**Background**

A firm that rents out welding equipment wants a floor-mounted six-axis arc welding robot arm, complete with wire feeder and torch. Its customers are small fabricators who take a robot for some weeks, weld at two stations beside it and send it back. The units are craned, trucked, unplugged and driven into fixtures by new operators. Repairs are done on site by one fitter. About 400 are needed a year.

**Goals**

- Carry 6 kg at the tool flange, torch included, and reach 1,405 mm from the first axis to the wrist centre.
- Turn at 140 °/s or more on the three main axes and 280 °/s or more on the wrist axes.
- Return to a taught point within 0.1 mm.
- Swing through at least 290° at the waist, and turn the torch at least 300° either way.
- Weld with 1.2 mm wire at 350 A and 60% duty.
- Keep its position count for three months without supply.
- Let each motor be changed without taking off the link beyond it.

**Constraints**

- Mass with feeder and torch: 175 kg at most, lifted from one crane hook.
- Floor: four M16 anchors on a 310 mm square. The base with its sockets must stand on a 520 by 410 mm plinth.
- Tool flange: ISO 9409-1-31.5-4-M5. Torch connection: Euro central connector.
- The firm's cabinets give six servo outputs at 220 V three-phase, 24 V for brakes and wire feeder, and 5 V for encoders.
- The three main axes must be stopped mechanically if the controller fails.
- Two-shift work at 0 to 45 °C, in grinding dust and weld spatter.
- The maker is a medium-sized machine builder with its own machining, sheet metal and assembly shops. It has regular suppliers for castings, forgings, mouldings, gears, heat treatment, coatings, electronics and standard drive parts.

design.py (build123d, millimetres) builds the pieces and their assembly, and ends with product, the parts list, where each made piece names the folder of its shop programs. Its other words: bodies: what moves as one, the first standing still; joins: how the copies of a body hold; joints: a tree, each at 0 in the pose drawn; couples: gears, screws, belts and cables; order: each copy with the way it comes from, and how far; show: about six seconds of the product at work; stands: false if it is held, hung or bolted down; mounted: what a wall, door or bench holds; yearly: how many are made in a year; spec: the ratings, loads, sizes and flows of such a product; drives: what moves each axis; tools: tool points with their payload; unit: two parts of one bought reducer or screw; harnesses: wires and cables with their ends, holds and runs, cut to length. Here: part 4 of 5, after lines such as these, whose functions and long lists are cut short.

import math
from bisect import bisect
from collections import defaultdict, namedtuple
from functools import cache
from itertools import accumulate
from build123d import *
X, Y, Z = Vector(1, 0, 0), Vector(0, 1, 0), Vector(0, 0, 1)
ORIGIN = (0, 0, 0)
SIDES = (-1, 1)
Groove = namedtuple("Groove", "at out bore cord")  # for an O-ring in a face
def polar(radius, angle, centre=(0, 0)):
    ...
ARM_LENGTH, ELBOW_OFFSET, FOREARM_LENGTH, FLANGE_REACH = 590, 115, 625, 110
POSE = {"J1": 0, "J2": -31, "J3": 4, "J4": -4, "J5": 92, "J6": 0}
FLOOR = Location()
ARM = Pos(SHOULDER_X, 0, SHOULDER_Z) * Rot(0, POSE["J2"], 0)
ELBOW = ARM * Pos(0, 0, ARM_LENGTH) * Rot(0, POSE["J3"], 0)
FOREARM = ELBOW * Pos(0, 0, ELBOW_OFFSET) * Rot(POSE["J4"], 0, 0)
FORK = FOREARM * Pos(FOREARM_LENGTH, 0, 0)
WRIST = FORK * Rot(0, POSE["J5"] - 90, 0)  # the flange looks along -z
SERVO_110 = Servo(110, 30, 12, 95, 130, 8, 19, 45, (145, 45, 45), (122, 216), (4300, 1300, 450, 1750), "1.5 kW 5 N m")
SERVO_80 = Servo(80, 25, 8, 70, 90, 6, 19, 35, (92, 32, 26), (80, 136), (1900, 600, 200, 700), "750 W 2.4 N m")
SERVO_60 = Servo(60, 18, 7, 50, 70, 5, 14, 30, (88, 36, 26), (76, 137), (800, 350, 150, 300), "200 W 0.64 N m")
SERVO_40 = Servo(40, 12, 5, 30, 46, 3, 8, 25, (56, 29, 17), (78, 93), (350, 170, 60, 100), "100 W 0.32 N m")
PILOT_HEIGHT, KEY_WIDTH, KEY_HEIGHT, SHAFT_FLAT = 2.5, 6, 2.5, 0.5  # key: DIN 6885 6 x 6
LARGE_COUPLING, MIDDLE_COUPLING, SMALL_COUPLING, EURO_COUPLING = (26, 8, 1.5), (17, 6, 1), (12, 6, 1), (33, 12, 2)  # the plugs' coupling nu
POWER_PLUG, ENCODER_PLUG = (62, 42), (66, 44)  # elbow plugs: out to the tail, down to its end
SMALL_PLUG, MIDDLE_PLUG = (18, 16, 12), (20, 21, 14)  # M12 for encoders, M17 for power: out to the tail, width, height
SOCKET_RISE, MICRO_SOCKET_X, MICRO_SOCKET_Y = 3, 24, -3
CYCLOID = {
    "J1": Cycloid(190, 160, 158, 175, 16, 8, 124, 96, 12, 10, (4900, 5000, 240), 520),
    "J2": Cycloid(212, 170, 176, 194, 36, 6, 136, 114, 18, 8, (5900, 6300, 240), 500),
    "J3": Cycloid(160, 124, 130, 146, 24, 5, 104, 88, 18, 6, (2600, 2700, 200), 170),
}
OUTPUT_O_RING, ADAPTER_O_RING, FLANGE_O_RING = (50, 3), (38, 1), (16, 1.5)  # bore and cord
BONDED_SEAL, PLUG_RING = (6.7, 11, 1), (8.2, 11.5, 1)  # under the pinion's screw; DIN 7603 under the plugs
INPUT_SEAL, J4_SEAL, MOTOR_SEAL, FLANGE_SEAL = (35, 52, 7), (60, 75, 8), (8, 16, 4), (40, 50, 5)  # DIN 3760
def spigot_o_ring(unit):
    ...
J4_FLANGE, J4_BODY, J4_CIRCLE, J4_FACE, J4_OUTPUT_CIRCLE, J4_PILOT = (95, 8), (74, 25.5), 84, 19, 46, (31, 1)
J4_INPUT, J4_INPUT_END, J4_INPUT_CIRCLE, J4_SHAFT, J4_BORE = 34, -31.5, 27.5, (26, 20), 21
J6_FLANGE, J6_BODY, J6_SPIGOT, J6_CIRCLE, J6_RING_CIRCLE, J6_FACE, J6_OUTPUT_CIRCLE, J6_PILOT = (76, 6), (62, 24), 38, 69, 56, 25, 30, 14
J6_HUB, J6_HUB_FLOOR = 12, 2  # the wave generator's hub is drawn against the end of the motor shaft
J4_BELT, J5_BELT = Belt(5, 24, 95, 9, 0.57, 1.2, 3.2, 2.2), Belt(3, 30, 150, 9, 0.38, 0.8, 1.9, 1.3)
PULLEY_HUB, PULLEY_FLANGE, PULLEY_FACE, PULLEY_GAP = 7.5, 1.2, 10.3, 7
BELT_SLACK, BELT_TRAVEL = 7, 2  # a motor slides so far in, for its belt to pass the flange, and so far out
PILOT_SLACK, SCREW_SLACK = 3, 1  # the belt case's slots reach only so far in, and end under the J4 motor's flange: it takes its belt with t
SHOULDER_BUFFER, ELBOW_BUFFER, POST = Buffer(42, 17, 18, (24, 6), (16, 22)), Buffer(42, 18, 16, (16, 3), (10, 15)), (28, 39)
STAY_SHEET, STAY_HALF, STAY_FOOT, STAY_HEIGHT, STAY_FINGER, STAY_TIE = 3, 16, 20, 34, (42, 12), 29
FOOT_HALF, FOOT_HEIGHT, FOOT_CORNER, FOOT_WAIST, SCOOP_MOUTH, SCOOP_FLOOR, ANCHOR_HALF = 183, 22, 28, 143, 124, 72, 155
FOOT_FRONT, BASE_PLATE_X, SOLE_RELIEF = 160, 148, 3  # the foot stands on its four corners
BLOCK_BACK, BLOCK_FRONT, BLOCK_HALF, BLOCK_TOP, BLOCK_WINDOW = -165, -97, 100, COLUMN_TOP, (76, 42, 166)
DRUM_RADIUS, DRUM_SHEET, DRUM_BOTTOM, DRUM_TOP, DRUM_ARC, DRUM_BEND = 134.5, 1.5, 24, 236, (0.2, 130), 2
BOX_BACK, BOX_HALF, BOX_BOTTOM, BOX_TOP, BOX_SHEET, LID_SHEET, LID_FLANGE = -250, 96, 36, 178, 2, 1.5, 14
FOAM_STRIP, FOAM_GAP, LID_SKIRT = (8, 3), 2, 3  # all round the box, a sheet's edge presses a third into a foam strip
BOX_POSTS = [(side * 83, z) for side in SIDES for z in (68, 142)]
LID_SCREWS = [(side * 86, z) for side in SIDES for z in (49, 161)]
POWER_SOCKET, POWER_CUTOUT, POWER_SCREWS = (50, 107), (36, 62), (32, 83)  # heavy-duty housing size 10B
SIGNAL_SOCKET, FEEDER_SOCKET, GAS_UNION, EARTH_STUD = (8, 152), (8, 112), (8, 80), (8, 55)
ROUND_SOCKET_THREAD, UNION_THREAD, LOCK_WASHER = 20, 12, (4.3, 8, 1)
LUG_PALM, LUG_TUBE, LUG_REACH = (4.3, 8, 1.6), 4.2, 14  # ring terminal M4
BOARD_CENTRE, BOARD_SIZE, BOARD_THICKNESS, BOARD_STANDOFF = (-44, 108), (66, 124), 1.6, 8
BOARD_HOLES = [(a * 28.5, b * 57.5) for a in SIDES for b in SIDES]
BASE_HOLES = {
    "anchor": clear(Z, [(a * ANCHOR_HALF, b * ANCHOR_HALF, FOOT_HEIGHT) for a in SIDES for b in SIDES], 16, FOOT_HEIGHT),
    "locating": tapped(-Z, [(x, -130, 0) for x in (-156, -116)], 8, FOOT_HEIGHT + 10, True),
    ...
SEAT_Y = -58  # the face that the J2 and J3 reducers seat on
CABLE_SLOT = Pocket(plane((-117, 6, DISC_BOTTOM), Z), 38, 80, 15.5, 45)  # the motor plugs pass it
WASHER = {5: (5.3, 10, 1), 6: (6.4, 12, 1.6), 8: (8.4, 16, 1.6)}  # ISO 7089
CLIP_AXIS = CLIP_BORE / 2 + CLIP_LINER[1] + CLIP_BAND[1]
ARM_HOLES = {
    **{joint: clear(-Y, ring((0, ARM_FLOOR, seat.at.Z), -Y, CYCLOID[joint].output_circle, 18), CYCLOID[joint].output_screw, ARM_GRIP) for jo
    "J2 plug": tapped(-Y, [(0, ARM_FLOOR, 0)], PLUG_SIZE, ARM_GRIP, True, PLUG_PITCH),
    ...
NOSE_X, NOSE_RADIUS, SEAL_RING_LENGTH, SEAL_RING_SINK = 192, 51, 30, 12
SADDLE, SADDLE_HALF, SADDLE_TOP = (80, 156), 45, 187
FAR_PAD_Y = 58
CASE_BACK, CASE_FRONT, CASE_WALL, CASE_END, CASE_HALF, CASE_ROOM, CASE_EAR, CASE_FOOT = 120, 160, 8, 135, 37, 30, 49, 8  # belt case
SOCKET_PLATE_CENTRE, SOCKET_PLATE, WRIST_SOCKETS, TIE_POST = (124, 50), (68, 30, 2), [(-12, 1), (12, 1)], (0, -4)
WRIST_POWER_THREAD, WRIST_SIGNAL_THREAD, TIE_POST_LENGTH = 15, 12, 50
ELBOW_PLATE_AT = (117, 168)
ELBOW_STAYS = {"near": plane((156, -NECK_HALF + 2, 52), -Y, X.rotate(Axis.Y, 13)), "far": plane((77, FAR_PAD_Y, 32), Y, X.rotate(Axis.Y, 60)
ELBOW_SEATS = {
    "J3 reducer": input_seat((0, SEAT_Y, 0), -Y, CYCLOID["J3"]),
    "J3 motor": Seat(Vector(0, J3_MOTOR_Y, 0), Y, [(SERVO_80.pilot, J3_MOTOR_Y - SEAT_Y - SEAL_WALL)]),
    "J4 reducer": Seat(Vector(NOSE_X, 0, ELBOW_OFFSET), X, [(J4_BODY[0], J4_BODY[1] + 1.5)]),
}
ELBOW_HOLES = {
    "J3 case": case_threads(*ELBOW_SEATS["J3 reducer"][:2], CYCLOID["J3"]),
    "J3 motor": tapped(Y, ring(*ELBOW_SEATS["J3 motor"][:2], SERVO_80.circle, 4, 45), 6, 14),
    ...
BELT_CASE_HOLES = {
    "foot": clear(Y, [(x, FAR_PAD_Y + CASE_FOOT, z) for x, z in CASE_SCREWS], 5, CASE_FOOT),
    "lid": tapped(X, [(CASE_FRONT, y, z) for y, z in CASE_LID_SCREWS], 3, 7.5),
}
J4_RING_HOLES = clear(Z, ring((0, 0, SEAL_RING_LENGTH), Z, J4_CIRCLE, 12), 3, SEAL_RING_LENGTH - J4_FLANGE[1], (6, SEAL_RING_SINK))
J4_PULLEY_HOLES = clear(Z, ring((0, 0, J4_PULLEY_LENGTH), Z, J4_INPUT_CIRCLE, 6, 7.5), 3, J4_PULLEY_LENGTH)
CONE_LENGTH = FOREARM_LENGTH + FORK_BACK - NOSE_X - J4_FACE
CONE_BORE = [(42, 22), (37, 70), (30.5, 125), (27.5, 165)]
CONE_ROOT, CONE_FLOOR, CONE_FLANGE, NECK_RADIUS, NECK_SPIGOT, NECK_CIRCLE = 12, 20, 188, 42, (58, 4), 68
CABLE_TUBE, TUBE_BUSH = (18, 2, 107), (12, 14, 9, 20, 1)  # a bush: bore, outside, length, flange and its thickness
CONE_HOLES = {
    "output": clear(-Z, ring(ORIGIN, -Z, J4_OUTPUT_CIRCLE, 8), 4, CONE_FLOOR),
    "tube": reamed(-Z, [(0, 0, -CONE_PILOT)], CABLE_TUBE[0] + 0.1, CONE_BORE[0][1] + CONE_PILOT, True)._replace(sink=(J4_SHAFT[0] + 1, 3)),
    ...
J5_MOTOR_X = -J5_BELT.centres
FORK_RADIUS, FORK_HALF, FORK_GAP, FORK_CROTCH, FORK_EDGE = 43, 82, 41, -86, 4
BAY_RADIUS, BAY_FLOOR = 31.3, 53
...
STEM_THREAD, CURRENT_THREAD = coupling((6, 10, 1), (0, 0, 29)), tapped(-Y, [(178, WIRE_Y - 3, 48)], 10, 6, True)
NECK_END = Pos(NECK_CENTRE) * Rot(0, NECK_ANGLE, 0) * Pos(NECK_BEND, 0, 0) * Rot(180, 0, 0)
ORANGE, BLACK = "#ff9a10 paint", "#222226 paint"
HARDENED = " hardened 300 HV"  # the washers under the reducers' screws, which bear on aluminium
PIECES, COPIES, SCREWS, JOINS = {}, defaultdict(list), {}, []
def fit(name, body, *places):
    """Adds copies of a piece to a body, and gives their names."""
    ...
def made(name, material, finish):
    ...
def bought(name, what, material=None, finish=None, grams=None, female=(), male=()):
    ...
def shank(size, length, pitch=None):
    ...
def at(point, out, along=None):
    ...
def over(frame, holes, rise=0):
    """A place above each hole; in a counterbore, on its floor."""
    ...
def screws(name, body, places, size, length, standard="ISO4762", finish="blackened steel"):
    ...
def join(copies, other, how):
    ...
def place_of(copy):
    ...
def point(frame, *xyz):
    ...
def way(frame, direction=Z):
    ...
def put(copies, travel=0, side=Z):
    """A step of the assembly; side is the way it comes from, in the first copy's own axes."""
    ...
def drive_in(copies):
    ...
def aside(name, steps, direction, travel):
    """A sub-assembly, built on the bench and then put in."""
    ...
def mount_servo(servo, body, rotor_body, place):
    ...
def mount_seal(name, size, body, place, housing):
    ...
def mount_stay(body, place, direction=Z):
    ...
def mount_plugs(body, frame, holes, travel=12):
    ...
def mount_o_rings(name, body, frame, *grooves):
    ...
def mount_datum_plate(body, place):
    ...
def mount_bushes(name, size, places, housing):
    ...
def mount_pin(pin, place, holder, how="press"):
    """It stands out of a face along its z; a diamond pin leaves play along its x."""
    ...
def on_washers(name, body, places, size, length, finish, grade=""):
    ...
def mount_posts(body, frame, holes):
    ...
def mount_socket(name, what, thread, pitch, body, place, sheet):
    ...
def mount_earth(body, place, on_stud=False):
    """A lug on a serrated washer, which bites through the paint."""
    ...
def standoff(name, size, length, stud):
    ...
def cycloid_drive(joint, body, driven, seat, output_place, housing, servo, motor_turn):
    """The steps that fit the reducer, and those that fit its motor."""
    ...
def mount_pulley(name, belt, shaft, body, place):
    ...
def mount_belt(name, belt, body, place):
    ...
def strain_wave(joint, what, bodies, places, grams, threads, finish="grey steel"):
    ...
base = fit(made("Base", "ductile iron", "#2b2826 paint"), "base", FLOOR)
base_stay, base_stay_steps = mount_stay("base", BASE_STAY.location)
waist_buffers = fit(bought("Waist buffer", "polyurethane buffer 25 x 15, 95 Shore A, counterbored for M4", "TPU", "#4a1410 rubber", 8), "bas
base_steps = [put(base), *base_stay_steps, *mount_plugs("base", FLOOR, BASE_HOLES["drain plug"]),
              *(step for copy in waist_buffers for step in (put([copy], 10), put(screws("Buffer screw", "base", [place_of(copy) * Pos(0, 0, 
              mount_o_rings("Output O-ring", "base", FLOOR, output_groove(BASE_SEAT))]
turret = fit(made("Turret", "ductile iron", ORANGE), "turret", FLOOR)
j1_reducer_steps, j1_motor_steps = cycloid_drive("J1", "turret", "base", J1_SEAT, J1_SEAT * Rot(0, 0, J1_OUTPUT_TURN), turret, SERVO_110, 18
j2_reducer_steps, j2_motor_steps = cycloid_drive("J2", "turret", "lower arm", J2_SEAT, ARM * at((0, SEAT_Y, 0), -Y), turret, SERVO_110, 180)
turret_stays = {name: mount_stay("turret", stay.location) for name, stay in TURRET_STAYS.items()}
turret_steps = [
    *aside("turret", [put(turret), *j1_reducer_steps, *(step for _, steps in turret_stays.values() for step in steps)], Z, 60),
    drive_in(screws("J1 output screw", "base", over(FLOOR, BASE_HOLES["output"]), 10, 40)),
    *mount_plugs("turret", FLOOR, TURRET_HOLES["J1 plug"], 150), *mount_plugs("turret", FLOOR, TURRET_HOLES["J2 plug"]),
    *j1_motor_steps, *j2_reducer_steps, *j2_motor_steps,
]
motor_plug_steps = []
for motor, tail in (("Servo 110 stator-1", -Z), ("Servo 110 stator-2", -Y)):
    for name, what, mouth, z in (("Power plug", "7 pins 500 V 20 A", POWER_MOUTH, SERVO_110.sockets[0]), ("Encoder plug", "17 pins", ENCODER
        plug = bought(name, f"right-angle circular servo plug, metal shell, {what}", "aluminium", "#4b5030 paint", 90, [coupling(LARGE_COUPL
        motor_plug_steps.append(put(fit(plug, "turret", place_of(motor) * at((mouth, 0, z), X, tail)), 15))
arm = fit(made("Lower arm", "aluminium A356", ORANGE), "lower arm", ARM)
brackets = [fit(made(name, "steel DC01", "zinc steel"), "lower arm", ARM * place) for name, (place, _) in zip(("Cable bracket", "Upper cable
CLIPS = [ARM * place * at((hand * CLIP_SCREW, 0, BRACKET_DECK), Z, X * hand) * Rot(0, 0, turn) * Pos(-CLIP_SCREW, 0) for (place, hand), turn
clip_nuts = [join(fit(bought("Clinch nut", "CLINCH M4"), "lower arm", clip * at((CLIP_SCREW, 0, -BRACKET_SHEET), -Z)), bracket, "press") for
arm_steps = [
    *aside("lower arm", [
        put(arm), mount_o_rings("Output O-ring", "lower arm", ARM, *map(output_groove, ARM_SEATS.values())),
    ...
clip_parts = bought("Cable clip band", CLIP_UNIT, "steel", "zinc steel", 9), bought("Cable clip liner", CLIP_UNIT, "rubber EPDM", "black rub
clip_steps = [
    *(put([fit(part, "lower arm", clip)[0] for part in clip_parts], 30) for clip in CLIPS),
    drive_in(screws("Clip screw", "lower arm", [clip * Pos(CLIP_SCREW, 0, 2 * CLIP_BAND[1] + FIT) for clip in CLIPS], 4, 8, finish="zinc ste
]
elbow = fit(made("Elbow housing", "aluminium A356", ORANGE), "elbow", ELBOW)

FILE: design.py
J4_SEAT, J4_OUT = ELBOW * at(*ELBOW_SEATS["J4 reducer"][:2]), FOREARM * at((NOSE_X, 0, 0), X)
J4_PULLEY, J4_MOTOR = J4_SEAT * at((0, 0, J4_INPUT_END), -Z), ELBOW * at((CASE_BACK, J4_BELT.centres, ELBOW_OFFSET), -X)
BELT_MIDDLE = PULLEY_GAP + PULLEY_HUB + PULLEY_FLANGE + PULLEY_FACE / 2
j3_reducer_steps, j3_motor_steps = cycloid_drive("J3", "elbow", "lower arm", ELBOW * at((0, SEAT_Y, 0), -Y), ARM * at((0, SEAT_Y, ARM_LENGTH), -Y), elbow, SERVO_80, 90)
elbow_stays = {name: mount_stay("elbow", ELBOW * stay.location) for name, stay in ELBOW_STAYS.items()}
j4_unit = strain_wave("J4", "hollow unit 20, 25 N m", ("elbow", "forearm", "J4 input"), (J4_SEAT, J4_OUT, J4_SEAT), (770, 350, 214), ((), [J4_OUTPUT_THREADS], [J4_INPUT_THREADS]))
j4_ring = fit(made("J4 seal ring", "aluminium 6061-T6", ORANGE), "elbow", J4_SEAT)
elbow_steps = [
    *aside("elbow", [
        put(elbow), *j3_reducer_steps, *mount_posts("elbow", ELBOW, ELBOW_HOLES["post"]), *elbow_stays["near"][1], *elbow_stays["far"][1],
        *mount_datum_plate("elbow", ELBOW * at((ELBOW_PLATE_AT[0], -SADDLE_HALF, ELBOW_PLATE_AT[1]), -Y)),
        *aside("J4 reducer", [put(j4_unit), put(fit(made("J4 pulley", "aluminium 6061-T6", "aluminium"), "J4 input", J4_PULLEY), 10),
                              drive_in(screws("J4 pulley screw", "J4 input", over(J4_PULLEY, J4_PULLEY_HOLES), 3, 30))], way(J4_SEAT), 70),
        *aside("J4 seal ring", [put(j4_ring), put(mount_seal("J4 seal", J4_SEAL, "elbow", J4_SEAT * Pos(0, 0, SEAL_RING_LENGTH - 2 - J4_SEAL[2]), j4_ring), 30, -Z)], way(J4_SEAT), 25),
        drive_in(screws("J4 case screw", "elbow", over(J4_SEAT, J4_RING_HOLES), 3, 25)),
    ], Y, 40),
    *on_washers("J3 output", "lower arm", over(ARM, ARM_HOLES["J3"]), 6, 40, ORANGE, HARDENED),
    *j3_motor_steps, *mount_plugs("lower arm", ARM, ARM_HOLES["J2 plug"]), *mount_plugs("lower arm", ARM, ARM_HOLES["J3 plug"]), *mount_plugs("elbow", ELBOW, ELBOW_HOLES["plug"]),
    # The belt is hung on the plain pulley while the window is open; the motor's pulley enters its loop further in than the slots reach, and is drawn out
    mount_belt("J4 belt", J4_BELT, "elbow", ELBOW * at((CASE_BACK + BELT_MIDDLE, 0, ELBOW_OFFSET), X)),
    *aside("belt case", [put(fit(made("Belt case", "aluminium 6061-T6", ORANGE), "elbow", ELBOW)),
                         put(fit(made("J4 motor plate", "mild steel S235", "zinc steel"), "elbow", J4_MOTOR * at((0, 0, -CASE_WALL), -Z)), 35)], Y, 70),
    drive_in(screws("Belt case screw", "elbow", over(ELBOW, BELT_CASE_HOLES["foot"]), 5, 16)),
    {"group": "J4 motor", "steps": [put(mount_servo(SERVO_60, "elbow", "J4 rotor", J4_MOTOR)), *mount_pulley("J4 motor pulley", J4_BELT, SERVO_60.shaft, "J4 rotor", J4_MOTOR * at((0, 0, -PULLEY_GAP), -Z))]},
    {"put": ["@J4 motor"], "path": [Y * -PILOT_SLACK, way(J4_MOTOR) * PILOT_HEIGHT, Y * (PILOT_SLACK - BELT_SLACK), way(J4_MOTOR) * (35 - PILOT_HEIGHT)],
     "aside": {"J4 motor plate-1": Y * -(PILOT_SLACK + BELT_SLACK) / 2}},
    drive_in(screws("Motor screw M5", "elbow", over(J4_MOTOR, servo_holes(SERVO_60)), 5, 20)),
]
SOCKET_PANEL = ELBOW * at((SOCKET_PLATE_CENTRE[0], FAR_PAD_Y + SOCKET_PLATE[2], SOCKET_PLATE_CENTRE[1]), -Y)
socket_plate_steps = [
    *aside("socket plate", [
        put(fit(made("Socket plate", "steel DC01", ORANGE), "elbow", SOCKET_PANEL)),
        *mount_socket("Wrist power socket", "push-pull panel socket 12 pins 250 V 7 A", WRIST_POWER_THREAD, 1, "elbow", SOCKET_PANEL * at((*WRIST_SOCKETS[0], 0), -Z), SOCKET_PLATE[2]),
        *mount_socket("Wrist signal socket", "panel socket M12 17 pins 30 V, screened", WRIST_SIGNAL_THREAD, 1, "elbow", SOCKET_PANEL * at((*WRIST_SOCKETS[1], 0), -Z), SOCKET_PLATE[2]),
        put(fit(standoff("Tie post", 4, TIE_POST_LENGTH, 0), "elbow", SOCKET_PANEL * Pos(*TIE_POST, SOCKET_PLATE[2])), 15),
        drive_in(screws("Button screw M4", "elbow", [SOCKET_PANEL * at((*TIE_POST, 0), -Z)], 4, 10, "ISO7380")),
    ], Y, 60),
    drive_in(screws("Button screw M4", "elbow", over(ELBOW, ELBOW_HOLES["socket plate"], SOCKET_PLATE[2]), 4, 10, "ISO7380")),
]

# Forearm
CONE = J4_OUT * Pos(0, 0, J4_FACE)
cone = fit(made("Forearm cone", "aluminium A356", ORANGE), "forearm", CONE)
fork = fit(made("Wrist fork", "aluminium A356", ORANGE), "forearm", FORK)
tie_mounts = fit(bought("Tie mount", "screw-on cable tie mount 20 x 8", "PA6", "white plastic", 1), "forearm", *over(FORK, FORK_HOLES["tie mount"]))
tube = fit(made("Cable tube", "stainless steel 304", "stainless steel"), "forearm", CONE * at((0, 0, CONE_BORE[0][1]), -Z))
forearm_steps = [
    *aside("cone", [
        put(cone), put(join(fit(made("J4 seal sleeve", "bearing steel 100Cr6", "bright steel"), "forearm", CONE), cone, "press"), 15, -Z), put(join(tube, cone, "glue"), 30),
        *mount_bushes("Tube bush", TUBE_BUSH, [(place_of(tube[0]) * Pos(0, 0, CABLE_TUBE[2]), 12), (CONE * Pos(0, 0, CONE_BORE[0][1]), CONE_LENGTH)], tube),
        put(join(fit(bought("Fork dowel", "ISO2338 4x12"), "forearm", *over(CONE, CONE_HOLES["dowel"], -6)), cone, "press"), 10),
        put(join(fit(bought("Zero pointer", "ISO2338 5x26", finish=ORANGE), "forearm", *over(CONE, CONE_HOLES["pointer"], -10)), cone, "press"), 14),
    ], way(CONE), 100),
    put(screws("J4 output screw", "forearm", over(J4_OUT, J4_OUTPUT_THREADS, CONE_FLOOR), 4, 25), CONE_LENGTH + 15),
    put(fork, 20, X),
    put(screws("Fork screw", "forearm", over(CONE, CONE_HOLES["fork"], FORK_HOLES["neck"].depth), 5, 40), 140),
    put(fit(bought("Access plug", "taper screw plug DIN 906 M12x1.5", "steel", ORANGE, 7, male=shank(*ACCESS_PLUG)), "forearm", *over(FORK, FORK_HOLES["access"])), 14),
    put(tie_mounts, 35), drive_in(screws("Button screw M3x6", "forearm", over(FORK, FORK_HOLES["tie mount"], 2), 3, 6, "ISO7380")),
]

# J5
J5_SEAT, J5_MOTOR, TRUNNION = FORK * at((0, -BAY_FLOOR, 0), -Y), FORK * at((J5_MOTOR_X, -BAY_FLOOR, 0), Y), FORK * at((0, BAY_FLOOR, 0), -Y)
J5_OUT, J5_PLATE, TENSIONER_AT = WRIST * at((0, -BAY_FLOOR, 0), -Y), J5_SEAT * Pos(J5_MOTOR_X, 0, 0), J5_SEAT * Pos(TENSIONER_X, 0, 0)
wrist = fit(made("Wrist body", "aluminium A356", ORANGE), "wrist", WRIST)
j5_unit = strain_wave("J5", "flat unit 17 with input shaft, 15 N m", ("forearm", "wrist", "J5 input"), (J5_SEAT, J5_OUT, J5_SEAT), (130, 120, 70), ((), [J5_OUTPUT_THREADS], ()))
trunnion = fit(made("Trunnion", "steel C45", "blackened steel"), "forearm", TRUNNION)
bearing = [*join(fit(bought("Bearing inner ring", "ball bearing 6806-2RS 30x42x7", "bearing steel", "bright steel", 11), "forearm", TRUNNION * Pos(0, 0, TRUNNION_SHOULDER)), trunnion, "press"),
           *fit(bought("Bearing outer ring", "ball bearing 6806-2RS 30x42x7", "bearing steel", "bright steel", 15), "wrist", TRUNNION * Pos(0, 0, TRUNNION_SHOULDER))]
circlip = fit(bought("Circlip", "external circlip DIN 471 30x1.5", "spring steel", "blackened steel", 3), "forearm", TRUNNION * Pos(0, 0, TRUNNION_GROOVE))
PIECES["Circlip"]["flexible"] = True
JACK_LENGTH = 20  # a set screw, whose small key goes in between it and the J5 reducer
j5_steps = [
    *aside("J5 motor", [
        put(mount_servo(SERVO_40, "forearm", "J5 rotor", J5_MOTOR)), put(fit(made("J5 motor plate", "mild steel S235", "zinc steel"), "forearm", J5_PLATE), 30),
        drive_in(screws("Screw M3x10", "forearm", over(J5_MOTOR, servo_holes(SERVO_40)), 3, 10)),
        *mount_pulley("J5 pulley", J5_BELT, SERVO_40.shaft, "J5 rotor", J5_PLATE * Pos(0, 0, PULLEY_GAP)),
    ], way(J5_SEAT), 140),
    drive_in(screws("Motor plate screw", "forearm", over(FORK, FORK_HOLES["motor plate"], J5_PLATE_SHEET), 4, 12)),
    put(fit(made("Belt tensioner", "mild steel S235", "zinc steel"), "forearm", TENSIONER_AT), 35),
    drive_in(screws("Screw M3x12", "forearm", over(TENSIONER_AT, TENSIONER_HOLES["foot"]), 3, 12)),
    *aside("jack screw", [
        put(screws("Jack screw", "forearm", [J5_PLATE * at((J5_PLATE_END + JACK_LENGTH, 0, JACK_HEIGHT), X)], 3, JACK_LENGTH, "ISO4026")),
        put(fit(bought("Jack nut", "ISO4032 M3"), "forearm", *over(TENSIONER_AT, TENSIONER_HOLES["jack"])), JACK_LENGTH, -Z),
    ], way(FORK, X), 18),
    {"put": wrist, "from": way(FORK, X), "travel": 90},
    *aside("J5 reducer", [put(j5_unit), *mount_pulley("J5 pulley", J5_BELT, SERVO_40.shaft, "J5 input", J5_SEAT * Pos(0, 0, PULLEY_GAP))], way(J5_SEAT), 50),
    drive_in(screws("Screw M3x12", "forearm", over(J5_SEAT, J5_CASE_HOLES), 3, 12)),
    put(screws("J5 output screw", "wrist", over(J5_OUT, J5_OUTPUT_THREADS, J5_GRIP), 4, 12), 130),
    *aside("trunnion", [put(trunnion), put(bearing, 15), {"put": circlip, "in_place": "opened"},
                        *mount_bushes("Trunnion bush", TRUNNION_BUSH, [(TRUNNION * Pos(0, 0, TRUNNION_END), 12), (TRUNNION * at((0, 0, -TRUNNION_FLANGE[1]), -Z), 12)], trunnion)], way(FORK, Y), 58),
    drive_in(screws("Screw M3x10", "forearm", over(TRUNNION, TRUNNION_HOLES), 3, 10)),
    mount_belt("J5 belt", J5_BELT, "forearm", J5_PLATE * Pos(0, 0, BELT_MIDDLE)),
]

# J6
J6_SEAT = WRIST * at((0, 0, J6_SEAT_Z), -Z)
J6_MOTOR, J6_RING_AT, TOOL = J6_SEAT * at((0, 0, -ADAPTER_LENGTH), -Z), J6_SEAT * Pos(0, 0, J6_BODY[1]), J6_SEAT * Pos(0, 0, J6_FACE)
adapter = fit(made("J6 adapter", "aluminium 6061-T6", ORANGE), "wrist", J6_SEAT)
j6_ring = fit(made("J6 seal ring", "aluminium 6061-T6", BLACK), "wrist", J6_RING_AT)
tool_flange = fit(made("Tool flange", "stainless steel 420", "stainless steel"), "flange", TOOL)
j6_unit = strain_wave("J6", "unit 14, 5.4 N m", ("wrist", "flange", "J6 rotor"), [J6_SEAT] * 3, (300, 120, 55), ([J6_RING_THREADS], [J6_OUTPUT_THREADS], ()), ORANGE)
diamond_pin = bought("Diamond pin", f"diamond locating pin {TOOL_DOWEL} x {DOWEL_LENGTH}, shank m6, head g6, hardened", "tool steel", "bright steel", 1.5)
j6_steps = [
    put(fit(standoff("Wrist tie post", *WRIST_POST_SIZE), "wrist", *over(WRIST, WRIST_HOLES["tie post"])), 45),
    *aside("J6 motor", [
        put(adapter), put(mount_seal("Motor seal", MOTOR_SEAL, "wrist", J6_SEAT * at((0, 0, -3), -Z), adapter), 10, -Z),
        put(mount_servo(SERVO_40, "wrist", "J6 rotor", J6_MOTOR), 30), drive_in(screws("Screw M3x10", "wrist", over(J6_MOTOR, servo_holes(SERVO_40)), 3, 10)),
    ], way(J6_SEAT), 115),
    mount_o_rings("Adapter O-ring", "wrist", J6_SEAT, Groove(Vector(ORIGIN), Z, *ADAPTER_O_RING)),
    put(j6_unit, 25), drive_in(screws("Wave generator screw", "J6 rotor", [J6_SEAT * Pos(0, 0, J6_SHAFT_END + J6_HUB_FLOOR)], 3, 8)),
    drive_in(screws("Screw M3x16", "wrist", over(J6_SEAT, J6_CASE_HOLES), 3, 16)),
    *aside("J6 seal ring", [put(j6_ring), put(mount_seal("Flange seal", FLANGE_SEAL, "wrist", J6_RING_AT * Pos(0, 0, J6_RING[1] - J6_RING_LIP - FLANGE_SEAL[2]), j6_ring), 15, -Z)], way(J6_SEAT), 10),
    drive_in(screws("Screw M3x12", "wrist", over(J6_RING_AT, J6_RING_HOLES), 3, 12)),
    *aside("tool flange", [put(tool_flange), mount_pin(diamond_pin, *over(TOOL, TOOL_HOLES["output pin"]), tool_flange, "glue"), mount_o_rings("Flange O-ring", "flange", TOOL, TOOL_GROOVE)], way(TOOL), 20),
    drive_in(screws("J6 output screw", "flange", over(TOOL, TOOL_HOLES["output"]), 4, 25)),
]

TORCH_UNIT = "robot MIG torch 350 A with collision sensor, 45 degree neck and Euro connector"
TORCH_MOUNT, TORCH = WRIST * Pos(0, 0, -FLANGE_REACH), WRIST * Pos(TORCH_X, 0, 0)
HOLDER_AT, CLAMP_AT, NOZZLE = TORCH_MOUNT * at((HOLDER_X, 0, HOLDER_Z), X, Z), TORCH_MOUNT * at((CLAMP_X, 0, HOLDER_Z), X, Z), TORCH * NECK_END * Pos(0, 0, NECK_RUN)
holder = fit(made("Torch holder", "aluminium 6061-T6", BLACK), "flange", HOLDER_AT)
torch = [copy for name, material, finish, grams, places in (
    ("Collision sensor", "PA6", "black plastic", 420, [TORCH]),
    ("Cable nut", "brass", "brass", 80, [TORCH * Pos(0, 0, BARREL_TOP)]),
    ("Torch nut", "brass", "brass", 120, [TORCH * Pos(0, 0, NECK_START)]),
    ("Torch neck", "brass", "chrome", 190, [TORCH]),
    ("Gas diffuser", "brass", "brass", 60, [NOZZLE]),
    ("Gas nozzle", "copper", "nickel", 55, [NOZZLE]),
    ("Contact tip", "copper", "copper", 12, [NOZZLE]),
) for copy in fit(bought(name, TORCH_UNIT, material, finish, grams), "flange", *places)]
torch_bracket = fit(made("Torch bracket", "aluminium 6061-T6", "aluminium"), "flange", TORCH_MOUNT)
torch_dowel, (ROUND_PIN, SECOND_PIN) = bought("Torch dowel", f"ISO2338 {TOOL_DOWEL}x{DOWEL_LENGTH}"), HOLDER_HOLES["dowels"].at

torch_steps = [
    *aside("torch bracket", [
        put(torch_bracket), mount_pin(diamond_pin, *over(TORCH_MOUNT, TORCH_BRACKET_HOLES["dowel"]), torch_bracket),
        *aside("torch holder", [put(holder), mount_pin(torch_dowel, HOLDER_AT * at(ROUND_PIN, -Z), holder), mount_pin(diamond_pin, HOLDER_AT * at(SECOND_PIN, -Z, SECOND_PIN - ROUND_PIN), holder),
                                mount_pin(torch_dowel, HOLDER_AT * Pos(0, 0, SADDLE_FLOOR), holder)], way(HOLDER_AT), 10),
        *on_washers("Holder", "flange", over(HOLDER_AT, HOLDER_HOLES["bracket"], TORCH_BRACKET_WALL), 8, 25, "zinc steel"),
    ], way(TOOL), 15),
    *on_washers("Tool", "flange", over(TOOL, TOOL_HOLES["tool"], TORCH_BRACKET_WALL), 5, 25, "zinc steel"),
    put(torch, 20, X), put(join(fit(made("Torch clamp", "aluminium 6061-T6", "aluminium"), "flange", CLAMP_AT), torch, "clamp"), 15),
    drive_in(screws("Clamp screw", "flange", over(CLAMP_AT, CLAMP_HOLES), 4, 45)),
]

FEEDER_UNIT = "four-roll robot wire feeder 24 V 80 W with encoder and gas valve"
SADDLE_AT = ELBOW * Pos(0, 0, SADDLE_TOP)
FEEDER = SADDLE_AT * Pos(0, 0, FEEDER_BRACKET_SHEET + INSULATOR[1])
in_case, in_plate = ({name: over(FLOOR, threads) for name, threads in table.items()} for table in (FEEDER_CASE_THREADS, FEED_PLATE_THREADS))
feeder = [copy for name, material, finish, grams, places, *threads in (
    ("Feeder tray", "PA6-GF30", "black plastic", 650, [FLOOR], [FEEDER_THREADS, TRIM_THREADS["tray"]]),
    ("Feeder case", "aluminium", "#f5cd0a paint", 900, [FLOOR], [*FEEDER_CASE_THREADS.values(), TRIM_THREADS["case"]], [FEEDER_SOCKET_THREAD]),
    ("Feeder lid", "ABS", "#47474c plastic", 120, [FLOOR]),
    ("Feeder screw", "steel", "zinc steel", 4, over(FLOOR, FEEDER_CASE_THREADS["tray"], 5) + over(FLOOR, FEEDER_CASE_THREADS["lid"], 2) + over(FLOOR, FEED_MOTOR_THREADS, 10), [], shank(5, 20)),
    ("Feeder trim screw", "steel", "zinc steel", 1, [*over(FLOOR, TRIM_THREADS["tray"]), *over(FLOOR, TRIM_THREADS["case"]), *over(FLOOR, FEED_PLATE_THREADS["trim"], 2)], [], shank(4, 6)),
    ("Feed motor", "steel", BLACK, 1900, [FLOOR], [FEED_MOTOR_THREADS]),
    ("Gas valve", "brass", "brass", 150, [FLOOR], [VALVE_THREAD]),
    ("Feed plate", "aluminium", "aluminium", 550, [FLOOR], FEED_PLATE_THREADS.values()),
    ("Pressure arms", "PA6-GF30", "black plastic", 120, [FLOOR], [PIVOT_THREADS]),
    ("Feed roll", "tool steel", "bright steel", 80, [at((x, PLATE_Y - 2, z), -Y) for x, z in ROLLS]),
    ("Roll guard", "PC", "#c3c6e2 plastic", 35, [FLOOR]),
    ("Guard knob", "steel", "chrome", 8, over(FLOOR, FEED_PLATE_THREADS["guard"], 3) + in_plate["roll cap"], [], shank(5, 9)),
    ("Arm pivot", "steel", "chrome", 15, over(FLOOR, PIVOT_THREADS), [], shank(6, 9)),
    ("Tension stem", "steel", "chrome", 20, in_plate["stem"], [], [*shank(6, 5), STEM_THREAD]),
    ("Tension knob", "PA6", "black plastic", 15, in_plate["stem"], [STEM_THREAD]),
    ("Feeder outlet", "brass", "brass", 220, [FLOOR], [CURRENT_THREAD], [OUTLET_THREAD, FEED_PLATE_THREADS["outlet"]]),
    ("Current bolt", "steel", "zinc steel", 25, over(FLOOR, CURRENT_THREAD), [], shank(10, 6)),
    ("Feeder nipple", "brass", "brass", 25, in_case["nipple"], [], shank(10, 3, 1)),
    ("Current plug", "PA6", "#7d8290 plastic", 90, in_case["current"], [], shank(16, 3, 1)),
    ("Water supply coupling", "PA6", "#1c3c8c plastic", 15, in_case["water"][:1], [], shank(10, 3, 1)),
    ("Water return coupling", "PA6", "#e02814 plastic", 15, in_case["water"][1:], [], shank(10, 3, 1)),
    ("Gas elbow", "brass", "nickel", 15, [at(FEEDER_CASE_THREADS["gas"].at[0], Y, -Z)], [], shank(10, 9, 1)),
) for copy in fit(bought(name, FEEDER_UNIT, material, finish, grams, *threads), "elbow", *(FEEDER * place for place in places))]
TORCH_PLUG = FEEDER * WIRE_LINE.location
UNDER_FEET = [SADDLE_AT * at((x, y, 0), -Z) for x, y in FEEDER_FEET]
feeder_steps = [
    put(fit(made("Feeder bracket", "mild steel S235", "zinc steel"), "elbow", SADDLE_AT), 20),
    drive_in(screws("Saddle screw", "elbow", over(ELBOW, ELBOW_HOLES["saddle"], FEEDER_BRACKET_SHEET), 8, 20)),
    put(fit(made("Feeder insulator", "acetal (POM)", "white plastic"), "elbow", *(SADDLE_AT * Pos(x, y, FEEDER_BRACKET_SHEET) for x, y in FEEDER_FEET)), 20),
    put(feeder, 30),
    put(fit(bought("Insulating washer", "plastic washer M8, 8.4 x 24 x 2, wide, nylon", "PA6", "white plastic", 1), "elbow", *UNDER_FEET), 5),
    put(fit(bought("Feeder washer", "ISO7089 M8", finish="zinc steel"), "elbow", *(place * Pos(0, 0, INSULATING_WASHER[2]) for place in UNDER_FEET)), 5),
    *({"put": screws("Feeder bolt", "elbow", [place * Pos(0, 0, INSULATING_WASHER[2] + WASHER[8][2]) for place in UNDER_FEET[k::2]], 8, 30, "ISO4017", "zinc steel"), "path": [way(ELBOW) * -31, Y * side * 120]} for k, side in enumerate(SIDES)),
    put(fit(bought("Torch plug", "Euro central plug with bell mouth", "PA6", "black plastic", 220, [TORCH_PLUG_THREAD]), "elbow", TORCH_PLUG), 20),
]
small_plugs = (bought("Small power plug", "right-angle servo plug M17, 7 pins 630 V 14 A", "PA6", "black plastic", 10, [coupling(MIDDLE_COUPLING)]),
               bought("Small plug", "right-angle plug M12, 8 pins 30 V 2 A, screened", "PA6", "black plastic", 8, [coupling(SMALL_COUPLING)]))
for servo, motor, tails in ((SERVO_80, place_of("Servo 80 stator-1"), (Y, Y - Z / 2)), (SERVO_60, J4_MOTOR, (Y, Y))):
    motor_plug_steps += [put(fit(plug, "elbow", motor * at((servo.frame / 2 + SOCKET_RISE, 0, z), X, tail)), 10) for plug, z, tail in zip(small_plugs, servo.sockets, tails)]
motor_plug_steps.append(put(fit(bought("Feeder plug", "right-angle plug M17, 8 pins 60 V 3.6 A", "PA6", "black plastic", 10, [coupling(MIDDLE_COUPLING)]), "elbow", FEEDER * at(FEEDER_PLUG, Y, -Z)), 10))

# Connector box
PANEL_X = BOX_BACK - BOX_SHEET
BOARD = at((BOX_BACK + BOARD_STANDOFF, *BOARD_CENTRE), X)
connector_plate = fit(made("Connector plate", "steel DC01", BLACK), "base", FLOOR)
FOAM = ("self-adhesive EPDM foam strip {} x {}".format(*FOAM_STRIP), "foam", "black rubber", 2)
box_steps = [
    put(join(fit(bought("Base seal", FOAM[0] + ", 660 long", *FOAM[1:]), "base", FLOOR), base, "glue"), 10, -X),
    *mount_earth("base", at(BASE_HOLES["earth"].at[0], -X, -Y)),
    put(fit(standoff("Box post", 5, BLOCK_BACK - BOX_BACK, 9), "base", *over(FLOOR, BASE_HOLES["box"])), 15),
    *aside("connector plate", [
        put(connector_plate),
        *(put(join(fit(bought(name, what), "base", *(at((x, y, z), X) for y, z in points)), connector_plate, "press"), 15, side) for name, what, x, points, side in (
            ("Clinch nut", "CLINCH M4", BOX_BACK, LID_SCREWS + POWER_SCREW_POINTS, Z), ("Board standoff", "STANDOFF M3x10", PANEL_X, BOARD_POINTS, -Z), ("Earth stud", "STUD M4x10", PANEL_X, [EARTH_STUD], -Z))),
        put(fit(bought("Power socket", "heavy-duty bulkhead socket size 10B, 42 pins 250 V 10 A", "aluminium", "dark grey paint", 180), "base", at((PANEL_X, *POWER_SOCKET), -X)), 20),
        drive_in(screws("Socket screw", "base", [at((PANEL_X - 4, y, z), -X) for y, z in POWER_SCREW_POINTS], 4, 8, "ISO7380")),
        *mount_socket("Signal socket", "panel socket M23 17 pins, screened", ROUND_SOCKET_THREAD, 1.5, "base", at((PANEL_X, *SIGNAL_SOCKET), -X), BOX_SHEET),
        *mount_socket("Feeder socket", "panel socket M23 9 pins 8 A", ROUND_SOCKET_THREAD, 1.5, "base", at((PANEL_X, *FEEDER_SOCKET), -X), BOX_SHEET),
        *mount_socket("Gas union", "bulkhead push-in union for 6 mm hose", UNION_THREAD, 1, "base", at((PANEL_X, *GAS_UNION), -X), BOX_SHEET),
        put(fit(made("Battery board", "FR4", "green"), "base", BOARD), 20),
        drive_in(screws("Button screw M3x6", "base", [BOARD * Pos(u, v, BOARD_THICKNESS) for u, v in BOARD_HOLES], 3, 6, "ISO7380")),
        *mount_earth("base", at((BOX_BACK, *EARTH_STUD), X, Y), on_stud=True),
    ], -X, 40),
    drive_in(screws("Plate screw", "base", [at((PANEL_X, y, z), -X) for y, z in BOX_POSTS], 5, 10, "ISO7380")),
]

# Covers, and the anchors
near_seam, far_seam = (screws("Seam screw", "base", [p.location for p in seam_places(DRUM_RADIUS + DRUM_SHEET, side)], 4, 6) for side in SIDES)
COVER_Y, CAP_AT = FORK_HALF + GASKET_GAP, WRIST * Pos(0, 0, WRIST_TOP + GASKET_GAP)
gaskets = fit(made("Cover gasket", "rubber NBR", "black rubber"), "forearm", *(FORK * at((0, side * FORK_HALF, 0), Y * side) for side in SIDES))
covers = fit(made("Wrist cover", "aluminium 5052-H32", BLACK), "forearm", *(FORK * at((0, side * COVER_Y, 0), Y * side) for side in SIDES))
anchors = fit(bought("Anchor screw", "floor anchor M16 with socket head", "steel", "blackened steel"), "base", *over(FLOOR, BASE_HOLES["anchor"], 3))  # they go on 125 into the concrete
box_lid = fit(made("Box lid", "steel DC01", BLACK), "base", FLOOR)
cover_steps = [
    put(join(fit(made("Slot seal", "foam", "black rubber"), "turret", CABLE_SLOT.floor.location), turret, "glue"), 15),
    *aside("far drum cover", [put(fit(made("Far drum cover", "steel DC01", BLACK), "base", FLOOR)), put(fit(made("Seam strip", "mild steel S235", "zinc steel"), "base", FLOOR), 10, -X),
                              *(drive_in([copy]) for copy in far_seam)], Y + X / 4, 150),
    drive_in(screws("Plate screw", "base", over(FLOOR, BASE_HOLES["far cover"], DRUM_SHEET), 5, 10, "ISO7380")),
    put(fit(made("Near drum cover", "steel DC01", BLACK), "base", FLOOR), 150, -Y),
    drive_in(screws("Plate screw", "base", over(FLOOR, BASE_HOLES["near cover"], DRUM_SHEET), 5, 10, "ISO7380")), drive_in(near_seam),
    *mount_datum_plate("base", at((BASE_PLATE_X, 0, FOOT_HEIGHT), Z, Y)),
    *aside("box lid", [put(box_lid), put(join(fit(bought("Lid seal", FOAM[0] + ", 630 long", *FOAM[1:]), "base", FLOOR), box_lid, "glue"), 100, X)], -X, 100),
    drive_in(screws("Lid screw", "base", [at((PANEL_X - LID_SHEET, y, z), -X) for y, z in LID_SCREWS], 4, 6, "ISO7380")),
    put(fit(made("Belt lid gasket", "rubber NBR", "black rubber"), "elbow", ELBOW * at((CASE_FRONT, 0, 0), X)), 15),
    put(fit(made("Belt lid", "aluminium 5052-H32", ORANGE), "elbow", ELBOW * at((CASE_FRONT + GASKET_GAP, 0, 0), X)), 15),
    drive_in(screws("Cover screw", "elbow", over(ELBOW, BELT_CASE_HOLES["lid"], GASKET_GAP + COVER_SHEET), 3, 8, "ISO7380")),
    *(step for gasket, cover, side in zip(gaskets, covers, ("near", "far")) for step in (
        put([gasket], 10), put([cover], 10), drive_in(screws("Cover screw", "forearm", over(FORK, FORK_HOLES[f"{side} cover"], GASKET_GAP + COVER_SHEET), 3, 8, "ISO7380")))),
    put(fit(made("Cap gasket", "rubber NBR", "black rubber"), "wrist", WRIST * Pos(0, 0, WRIST_TOP)), 40),
    put(fit(made("Wrist cap", "aluminium 6061-T6", ORANGE), "wrist", CAP_AT), 40),
    drive_in(screws("Cap screw", "wrist", over(CAP_AT, CAP_HOLES), 3, 35, finish=ORANGE)),
    put(fit(bought("Anchor washer", "ISO7089 M16"), "base", *over(FLOOR, BASE_HOLES["anchor"])), 20), put(anchors, 30),
]

# ---------------------------------------------------------------- Wiring

# Supply rails, all from the cabinet, whose stop circuit cuts the servo channels and drops the brakes:
#   servo channels, 220 V three-phase: J1, J2 6 A (18 peak), J3 3 A (9), J4 1.3 A (4), J5, J6 0.8 A (2.5); power socket, one motor cable each
#   brakes, 24 V from six brake outputs: J1, J2 0.8 A, J3 0.45 A, J4 to J6 0.3 A; two cores of each motor cable
#   encoders, 5 V 0.5 A with RS-485 data: signal socket, battery board, one screened cable each, its screen earthed at the board; 3.6 V back-up from the board's cells
#   feeder motor 24 V 3.3 A, its encoder, gas valve 0.3 A and the collision sensor's input: feeder socket, feeder cable, torch cable
#   earth: box, base and lower arm by wires of their own; turret, elbow, forearm and wrist by the PE cores of the motors that are screwed to them
#   J5 and J6 share their cables as far as the wrist sockets; welding current, wire and blow-out air come to the feeder from outside
TRUNK, WAIST_TRUNK = 12, 15  # the bundles' radii
MOTOR_CORES = (("U", "brown"), ("V", "black"), ("W", "grey"), ("PE", "green-yellow"), ("BRAKE+", "red"), ("BRAKE-", "blue"))
ENCODER_CORES = (("+5V", "red"), ("GND", "black"), ("SD+", "blue"), ("SD-", "violet"), ("VBAT", "orange"), ("GND", "brown"))
FEEDER_CORES = (("FEED+", "red", 3.3), ("FEED-", "black", 3.3), ("FEED_5V", "orange", 0.1), ("FEED_0V", "brown", 0.4), ("FEED_PULSE", "white", 0.02), ("GAS_VALVE", "blue", 0.3), ("ARC_SENSE", "grey", 0.01), ("COLLISION", "violet", 0.02))
AMPS = {1: (6, 0.8), 2: (6, 0.8), 3: (3, 0.45), 4: (1.3, 0.3), 5: (0.8, 0.3), 6: (0.8, 0.3)}  # motor, brake
SCREEN = ("SCREEN", "green", 0)  # a screened cable's drain wire, on the pin after its cores
SIGNAL_LINES = [("+5V", "red", 0.5), ("GND", "black", 0.5), *((f"J{axis}_{net}", colour, 0.01) for axis in AMPS for net, colour in ENCODER_CORES[2:4]), SCREEN]
ENCODER_GROUPS = {"J1": (1,), "J2": (2,), "J3": (3,), "J4": (4,), "J5": (5, 6)}  # the board's headers and their axes
ENCODER_PINS = (1, 8)  # where the first and the second axis start on a plug
HEADER_PINS = {"J1": 7, "J2": 10, "J3": 8, "J4": 9, "J5": 14, "J6": 15}  # no two alike, so that no plugs can change places


def motor_lines(*axes):
    return [(net if net == "PE" else f"J{axis}_{net}", colour, 0 if net == "PE" else AMPS[axis][k > 3]) for axis in axes for k, (net, colour) in enumerate(MOTOR_CORES)]


def encoder_lines(*axes):
    cores = lambda axis: [(f"J{axis}_{net}" if "SD" in net else net, colour, 0.08 if k < 2 else 0.01) for k, (net, colour) in enumerate(ENCODER_CORES)]
    return [line for axis in axes for line in (*cores(axis), SCREEN)]


def cable(kind, d, start, end, lines, first_pin=1, far_pin=1):
    return {"kind": kind, "d": d, "from": start, "to": end, "cores": [[net, str(first_pin + k), str(far_pin + k), colour, amps] for k, (net, colour, amps) in enumerate(lines)]}


def end(on, by, local, out, **more):
    frame = place_of(more.get("drawn", on))
    return {"on": on, "by": by, "at": point(frame, *local), "out": way(frame, out), **more}


def tie(copy, local, along=X):
    return {"tie": copy, "at": point(place_of(copy), *local), "along": way(place_of(copy), along)}


def stay_tie(copy, radius, along=X):
    return tie(copy, (STAY_TIE, radius, STAY_HEIGHT - STAY_FINGER[1] / 2), along)


def through(frame, *points):
    return [point(frame, *p) for p in points]


def sleeved(*via):
    return {"via": list(via), "cover": "grey sleeve"}


def small_plug_end(plug, on, by):
    tail, _, height = SMALL_PLUG if by.startswith("M12") else MIDDLE_PLUG
    return end(on, by, (tail, 0, height / 2), X, drawn=plug)


def wrist_motor_ends(axis, motor, **more):
    return {f"{kind} J{axis}": end(f"Servo 40 {part}-{axis - 4}", by, (MICRO_SOCKET_X, MICRO_SOCKET_Y, z), Y, row=way(motor), **more)
            for (kind, by), part, z in zip(MICRO_PLUGS.items(), ("brake", "encoder"), SERVO_40.sockets)}


def inline_ends(side, **more):
    """One half of the J5 motor's two plug pairs, which lie open in the far bay."""
    return {f"{kind} pair": end("Wrist fork-1", by, place, X * side, row=way(FORK), **more) for (kind, by), place in zip(MICRO_PLUGS.items(), INLINE_PAIRS)}


def motor_wires(axis, start, finish, first_pin=1):
    return [[net, f"{start}.{first_pin + k}", f"{finish}.{1 + k}", f"{'AWG20' if net == 'PE' else 'AWG24'} PTFE flex {colour}", amps] for k, (net, colour, amps) in enumerate(motor_lines(axis))]


def encoder_cable(axis, start, finish, first_pin=1):
    return cable("6x0.08 screened robot cable, twisted pairs", 3.5, start, finish, encoder_lines(axis), first_pin)


MICRO_PLUGS = {"motor": "Micro-Fit 2x3", "encoder": "Micro-Fit 2x4"}
INLINE_PAIRS = [(-58, BAY_FLOOR + 4.5, z) for z in (10, 23.5)]
EARTHS = {"arm earth": "Earth screw-1", "base earth": "Earth screw-2", "box earth": "Earth stud-1"}
WAIST_LOOP = [(*polar(radius, angle), z) for radius, angle, z in ((105, 108, 47), (106, 70, 43), (108, 28, 45), (110, -4, 66), (111, -16, 112), (112, -3, 156), (113, 28, 177), (114, 70, 183), (115, 112, 190))]
ARM_HARNESS = {
    "name": "Arm", "after": "Feeder plug-1",
    "ends": {
        "power": end("Connector plate-1", "heavy-duty 42", (0, 0, -14), -Z, drawn="Power socket-1", amps=10),
        "feed": end("Connector plate-1", "M23 9", (0, 0, -10), -Z, drawn="Feeder socket-1"),
        "gas in": end("Gas union-1", "fitting", (0, 0, -10), -Z),
        **{name: end(on, "ring M4", (LUG_REACH, 0, LUG_TUBE / 2), X, drawn=f"Earth lug-{k}") for k, (name, on) in enumerate(EARTHS.items(), 1)},
        **{f"board {ref}": {"board": "Battery board-1", "ref": ref} for ref in ENCODER_GROUPS},
        **{f"motor J{n}": end(f"Servo 110 stator-{n}", "M23 7", (POWER_PLUG[1], 0, POWER_PLUG[0]), X, drawn=f"Power plug-{n}") for n in (1, 2)},
        **{f"encoder J{n}": end(f"Servo 110 encoder-{n}", "M23 17", (ENCODER_PLUG[1], 0, ENCODER_PLUG[0]), X, drawn=f"Encoder plug-{n}") for n in (1, 2)},
        "motor J3": small_plug_end("Small power plug-1", "Servo 80 stator-1", "M17 7"), "encoder J3": small_plug_end("Small plug-1", "Servo 80 encoder-1", "M12 8"),
        "motor J4": small_plug_end("Small power plug-2", "Servo 60 stator-1", "M17 7"), "encoder J4": small_plug_end("Small plug-2", "Servo 60 encoder-1", "M12 8"),
        "motor J5": end("Wrist power socket-1", "push-pull 12", (0, 0, 12), Z), "encoder J5": end("Wrist signal socket-1", "M12 17", (0, 0, 12), Z),
        "feeder": small_plug_end("Feeder plug-1", "Feeder case-1", "M17 8"),
        "gas out": end("Gas elbow-1", "fitting", (16, 0, 12), X),
    },
    "holds": {
        "box": {"at": (-138, 10, 60), "along": (0.85, 0.5, -0.15)},
        "base": stay_tie(base_stay, WAIST_TRUNK),
        "loop": stay_tie(turret_stays["loop"][0], WAIST_TRUNK, X - Z * 0.4),
        **{name: stay_tie(turret_stays[name][0], radius) for name, radius in (("rear", TRUNK), ("far", 7.5))},
        "near": tie(turret_stays["near"][0], (STAY_TIE, *polar(TRUNK, 140, (-STAY_SHEET, STAY_HEIGHT))), X + Z * 0.45),  # on the finger's upper edge
        "slot": {"at": (-115, 10, 256), "along": (-0.15, -0.3, 1)},
        "waist motor": {"at": (-128, 4, 328), "along": (-0.2, 0, 1)},
        **{name: {"by": f"Cable clip liner-{k}", "at": point(clip, 0, 0, CLIP_AXIS), "along": way(clip, Y)} for k, (name, clip) in enumerate(zip(("arm foot", "arm head"), CLIPS), 1)},
        "elbow near": stay_tie(elbow_stays["near"][0], TRUNK), "elbow far": stay_tie(elbow_stays["far"][0], TRUNK),
    },
    "runs": [
        *([start, length, "box"] for start, length in zip(("power", "feed", "gas in", "base earth", "box earth", *(f"board {ref}" for ref in ENCODER_GROUPS)), (125, 130, 115, 115, 130, 130, 115, 130, 110, 115))),
        sleeved("box", 83, "base"),
        sleeved("base", 700, *WAIST_LOOP, "loop"),
        sleeved("loop", 78, (-110, 35, 226), "slot"),
        sleeved("slot", 76, "waist motor"),
        {"via": ["waist motor", 67, "motor J1"], "cover": "conduit 10"},
        {"via": ["waist motor", 170, (-130, 24, 395), (-126, 25, 432), "encoder J1"], "cover": "conduit 10"},
        sleeved("slot", 195, (-126, 16, 296), (-120, 52, 312), (-96, 88, 290), "far"),
        {"via": ["far", 152, (10, 138, 305), "motor J2"], "cover": "conduit 10"},
        {"via": ["far", 230, (10, 165, 280), (48, 225, 315), "encoder J2"], "cover": "conduit 10"},
        sleeved("slot", 125, (-126, -30, 288), "rear"),
        sleeved("rear", 156, "near", 325, (45, -205, 330), (70, -225, 380), (100, -195, 430), "arm foot"),
        ["arm foot", 78, *through(ARM, (-32, -150, 128), (-28, -141, 150)), "arm earth"],
        sleeved("arm foot", 438, *through(ARM, (-38, -143, 150), (-46, -134, 220), (-46, -134, 400), (-37, -143, 462)), "arm head"),
        sleeved("arm head", 415, *through(ARM, (-35, -180, 570), (-50, -215, 630), (-25, -220, 665), (35, -190, 635), (105, -130, 605)), "elbow near"),
        sleeved("elbow near", 295, *through(ELBOW, (208, -58, 25), (204, -28, -12), (174, 22, -32), (130, 66, -34), (100, 84, -22)), "elbow far"),
        ["elbow far", 88, *through(ELBOW, (52, 89, 40)), "motor J3"],
        ["elbow far", 110, *through(ELBOW, (58, 106, 38)), "encoder J3"],
        ["elbow far", 120, *through(ELBOW, (56, 108, 48)), "motor J4"],
        ["elbow far", 160, *through(ELBOW, (55, 100, 44), (15, 118, 58)), "encoder J4"],
        ["elbow far", 195, *through(ELBOW, (62, 120, 36), (70, 160, 48), (104, 158, 51)), "motor J5"],
        ["elbow far", 265, *through(ELBOW, (62, 122, 30), (78, 172, 36), (126, 166, 48)), "encoder J5"],
        ["elbow far", 255, *through(ELBOW, (66, 112, 55), (64, 136, 120)), "feeder"],
        ["elbow far", 240, *through(ELBOW, (72, 110, 55), (86, 134, 120)), "gas out"],
    ],
    "wires": [["PE", f"power.{pin}", f"{name}.1", "1.5 mm2 flex green-yellow"] for pin, name in enumerate(EARTHS, 37)],
    "cables": [
        *(cable(f"{kind} robot cable", d, "power", f"motor {ref}", motor_lines(*axes), 6 * axes[0] - 5)
          for (ref, axes), (kind, d) in zip(ENCODER_GROUPS.items(), (("6x1", 8.3), ("6x1", 8.3), ("6x0.5", 6.7), ("6x0.25", 5.5), ("12x0.25", 7.2)))),
        *(cable("6x0.14 screened robot cable, twisted pairs", 5, f"board {ref}", f"encoder {ref}", encoder_lines(axis), pin, pin) for ref, axes in ENCODER_GROUPS.items() for axis, pin in zip(axes, ENCODER_PINS)),
        cable("8x0.5 robot cable", 7.5, "feed", "feeder", FEEDER_CORES),
        {"kind": "PU hose 6x4", "d": 6, "from": "gas in", "to": "gas out"},
    ],
}
SIGNAL_HARNESS = {
    "name": "Signal", "after": "Feeder plug-1",
    "ends": {"socket": end("Connector plate-1", "M23 17", (0, 0, -10), -Z, drawn="Signal socket-1"), "board": {"board": "Battery board-1", "ref": "J6"}},
    "runs": [["socket", 190, (-208, 2, 150), (-186, -20, 120), (-190, -40, 75), "board"]],
    "cables": [cable("14x0.08 screened cable, twisted pairs", 5.5, "socket", "board", SIGNAL_LINES)],
}
WRIST_HARNESS = {  # its plugs' housings go on after it is drawn through the tube
    "name": "Wrist", "after": "J6 output screw-1",
    "ends": {
        **{kind: end("Socket plate-1", by, (0, 0, -10), -Z, drawn=f"Wrist {kind} socket-1") for kind, by in (("power", "push-pull 12"), ("signal", "M12 17"))},
        **{name: plug | {"mates": f"J5 leads.{name}"} for name, plug in inline_ends(1, fitted_in_place=True).items()},
        **wrist_motor_ends(6, J6_MOTOR, fitted_in_place=True),
    },
    "holds": {"post": tie("Tie post-1", (0, 9, TIE_POST_LENGTH - 10), Z) | {"after": "Tie post-1"}, "bay": tie(tie_mounts[0], (9.5, 0, 10)), "wrist": tie("Wrist tie post-1", (-4, 7, 17), Z + X * 0.4)},
    "runs": [
        ["power", 36, "post"], ["signal", 36, "post"],
        {"via": ["post", 615, *through(ELBOW, (120, -8, 64), (96, -16, 82), (76, -8, 102), (92, 0, ELBOW_OFFSET), (126, 0, ELBOW_OFFSET), (250, 0, ELBOW_OFFSET)),
                 *through(FORK, (-215, 0, 0), (-186, 16, 0), (-176, 42, 0), (-167, 63, 0), (-140, 68, 0)), "bay"], "cover": "braid"},
        ["bay", 115, *through(FORK, (-60, 72, -6), (-34, 75, -8), (-24, 68, 5)), "motor pair"],
        ["bay", 160, *through(FORK, (-60, 74, -12), (-30, 78, -16), (-12, 77, 2), (-22, 67, 21)), "encoder pair"],
        {"via": ["bay", 174, *through(FORK, (-55, 63, -2), (-24, 68, -2), (-5, 58, 0)), *through(WRIST, (-5, 40, 0), (6, 25.5, 0), (22, 23.5, 1)), "wrist"], "cover": "braid"},
        ["wrist", 32, *through(WRIST, (27, 20, 26)), "motor J6"],
        ["wrist", 47, *through(WRIST, (33, 20, 31), (30, 26, 47)), "encoder J6"],
    ],
    "wires": [*motor_wires(5, "power", "motor pair"), *motor_wires(6, "power", "motor J6", 7)],
    "cables": [encoder_cable(5, "signal", "encoder pair"), encoder_cable(6, "signal", "encoder J6", ENCODER_PINS[1])],
}
J5_LEADS = {  # plugged into the motor on the bench, and fed through the fork ahead of it
    "name": "J5 leads", "after": "Servo 40 stator-1",
    "ends": {**wrist_motor_ends(5, J5_MOTOR), **inline_ends(-1, after="J6 output screw-1")},
    "holds": {"bay": tie(tie_mounts[1], (9.5, 0, 8.5)) | {"after": "J6 output screw-1"}},
    "runs": [
        ["motor J5", 155, *through(FORK, (-114, 22, -32), (-102, 16, -14), (-106, 16, 10), (-120, 36, 14), (-118, 54, 15)), "bay"],
        ["encoder J5", 185, *through(FORK, (-113, 37, -33), (-99, 30, -17), (-100, 22, 6), (-113, 29, 19), (-120, 47, 19)), "bay"],
        ["bay", 31, "motor pair"], ["bay", 30, "encoder pair"],
    ],
    "wires": motor_wires(5, "motor pair", "motor J5"),
    "cables": [encoder_cable(5, "encoder pair", "encoder J5")],
}
SENSOR_CORES = (FEEDER_CORES[3], FEEDER_CORES[-1])
TORCH_BOW = [(410, -50, 255), (455, 20, 165), (520, 120, 115), (585, 215, 165), (650, 235, 265), (680, 135, 265), (700, 20, 140)]  # the slack for the wrist bows to the far side
TORCH_HARNESS = {  # it bends freely from plug to nut; the wrap runs on over the rubber sleeve and the sensor's lead
    "name": "Torch cable",
    "ends": {"feeder": end("Torch plug-1", "mould", (0, 0, TORCH_PLUG_X[1] - BELL_MOUTH[1]), Z - Y * 0.2), "torch": end("Cable nut-1", "mould", (0, 0, CABLE_NUT[1] - BELL_MOUTH[1]), Z - X * 0.15)},
    "runs": [{"via": ["feeder", 990, *through(ELBOW, *TORCH_BOW), "torch"], "cover": "spiral"}],
    "wires": [*(["WELD", f"feeder.{k}", f"torch.{k}", "16 mm2 silicone flex black", 90] for k in (1, 2, 3)),  # 350 A at 60% duty in all
              *([net, f"feeder.{k}", f"torch.{k}", "AWG24 PTFE flex black", amps] for k, (net, _, amps) in enumerate(SENSOR_CORES, 4))],
    "cables": [{"kind": f"black PA hose 7x4 {use}", "d": 7, "from": "feeder", "to": "torch"} for use in ("for gas", "for blow-out air", "with the wire liner")],
}
HARNESSES = [ARM_HARNESS, SIGNAL_HARNESS, WRIST_HARNESS, J5_LEADS, TORCH_HARNESS]

# ---------------------------------------------------------------- The product


def move(angles, seconds, **how):
    return {"move": dict(zip(POSE, angles)), "seconds": seconds, **how}


def weld(above, start, *seam):
    lift = [end + high - low for end, high, low in zip(seam[-1], above, start)]
    return [move(above, 1), move(start, 0.3), {"light": True, "seconds": 0.1}, *(move(angles, 0.6, steady=True) for angles in seam), {"light": False, "seconds": 0.1}, move(lift, 0.3)]


SHOW = [
    *weld((-67, 26, 11, 13, -22, 27), (-66, 28, 20, 13, -32, 27), (-76, 26, 20, 4, -30, 0), (-86, 28, 20, -5, -32, -27)),
    *weld((70, 33, -2, -6, -15, -31), (70, 33, 8, -5, -24, -31), (78, 31, 8, 4, -23, 0), (86, 33, 8, 13, -24, 31)),
    move([0] * 6, 0.8),
]

def placed(name, piece):
    return [place * piece for _, place in COPIES[name]]


def screwed(name):
    return placed(name, make_screw(*SCREWS[name]))


if __name__ == "__main__":
    assembly = Compound(children=[
        *placed("Base", make_base()),  # Base
        *placed("Cable stay", make_cable_stay()),  # Cable stay
        *screwed("Stay screw"),  # Stay screw
        *placed("Waist buffer", make_waist_buffer()),  # Waist buffer
        *screwed("Buffer screw"),  # Buffer screw
        *placed("Shoulder buffer pin", make_buffer_pin(SHOULDER_BUFFER)),  # Shoulder buffer pin
        *placed("Shoulder buffer sleeve", make_buffer_sleeve(SHOULDER_BUFFER)),  # Shoulder buffer sleeve
        *placed("Buffer pin", make_buffer_pin(ELBOW_BUFFER)),  # Buffer pin
        *placed("Buffer sleeve", make_buffer_sleeve(ELBOW_BUFFER)),  # Buffer sleeve
        *placed("Output O-ring", make_o_ring(*OUTPUT_O_RING)),  # Output O-ring
        *placed("Plug ring", make_washer(*PLUG_RING)),  # Plug ring
        *placed("Grease plug", make_grease_plug()),  # Grease plug
        *placed("Turret", make_turret()),  # Turret
        *placed("J1 reducer case", make_cycloid_case(CYCLOID["J1"])),  # J1 reducer case
        *placed("J1 reducer output", make_cycloid_output(CYCLOID["J1"])),  # J1 reducer output
        *placed("J1 reducer eccentric", make_cycloid_eccentric()),  # J1 reducer eccentric
        *placed("J1 O-ring", make_o_ring(*spigot_o_ring(CYCLOID["J1"]))),  # J1 O-ring
        *placed("Pinion seal", make_lip_seal(INPUT_SEAL)),  # Pinion seal
        *screwed("J1 case screw"),  # J1 case screw
        *placed("Servo 110 stator", make_servo_stator(SERVO_110)),  # Servo 110 stator
        *placed("Servo 110 rotor", make_servo_rotor(SERVO_110)),  # Servo 110 rotor
        *placed("Servo 110 brake", make_servo_brake(SERVO_110)),  # Servo 110 brake
        *placed("Servo 110 encoder", make_servo_encoder(SERVO_110)),  # Servo 110 encoder
        *placed("Input pinion", make_input_pinion()),  # Input pinion
        *placed("Seal washer", make_washer(*BONDED_SEAL)),  # Seal washer
        *screwed("Pinion screw"),  # Pinion screw
        *screwed("Motor screw M8"),  # Motor screw M8
        *placed("J2 reducer case", make_cycloid_case(CYCLOID["J2"])),  # J2 reducer case
        *placed("J2 reducer output", make_cycloid_output(CYCLOID["J2"])),  # J2 reducer output
        *placed("J2 reducer eccentric", make_cycloid_eccentric()),  # J2 reducer eccentric
        *placed("J2 O-ring", make_o_ring(*spigot_o_ring(CYCLOID["J2"]))),  # J2 O-ring
        *screwed("J2 case screw"),  # J2 case screw
        *placed("Stop post", make_stop_post()),  # Stop post
        *screwed("Post screw"),  # Post screw
        *screwed("J1 output screw"),  # J1 output screw
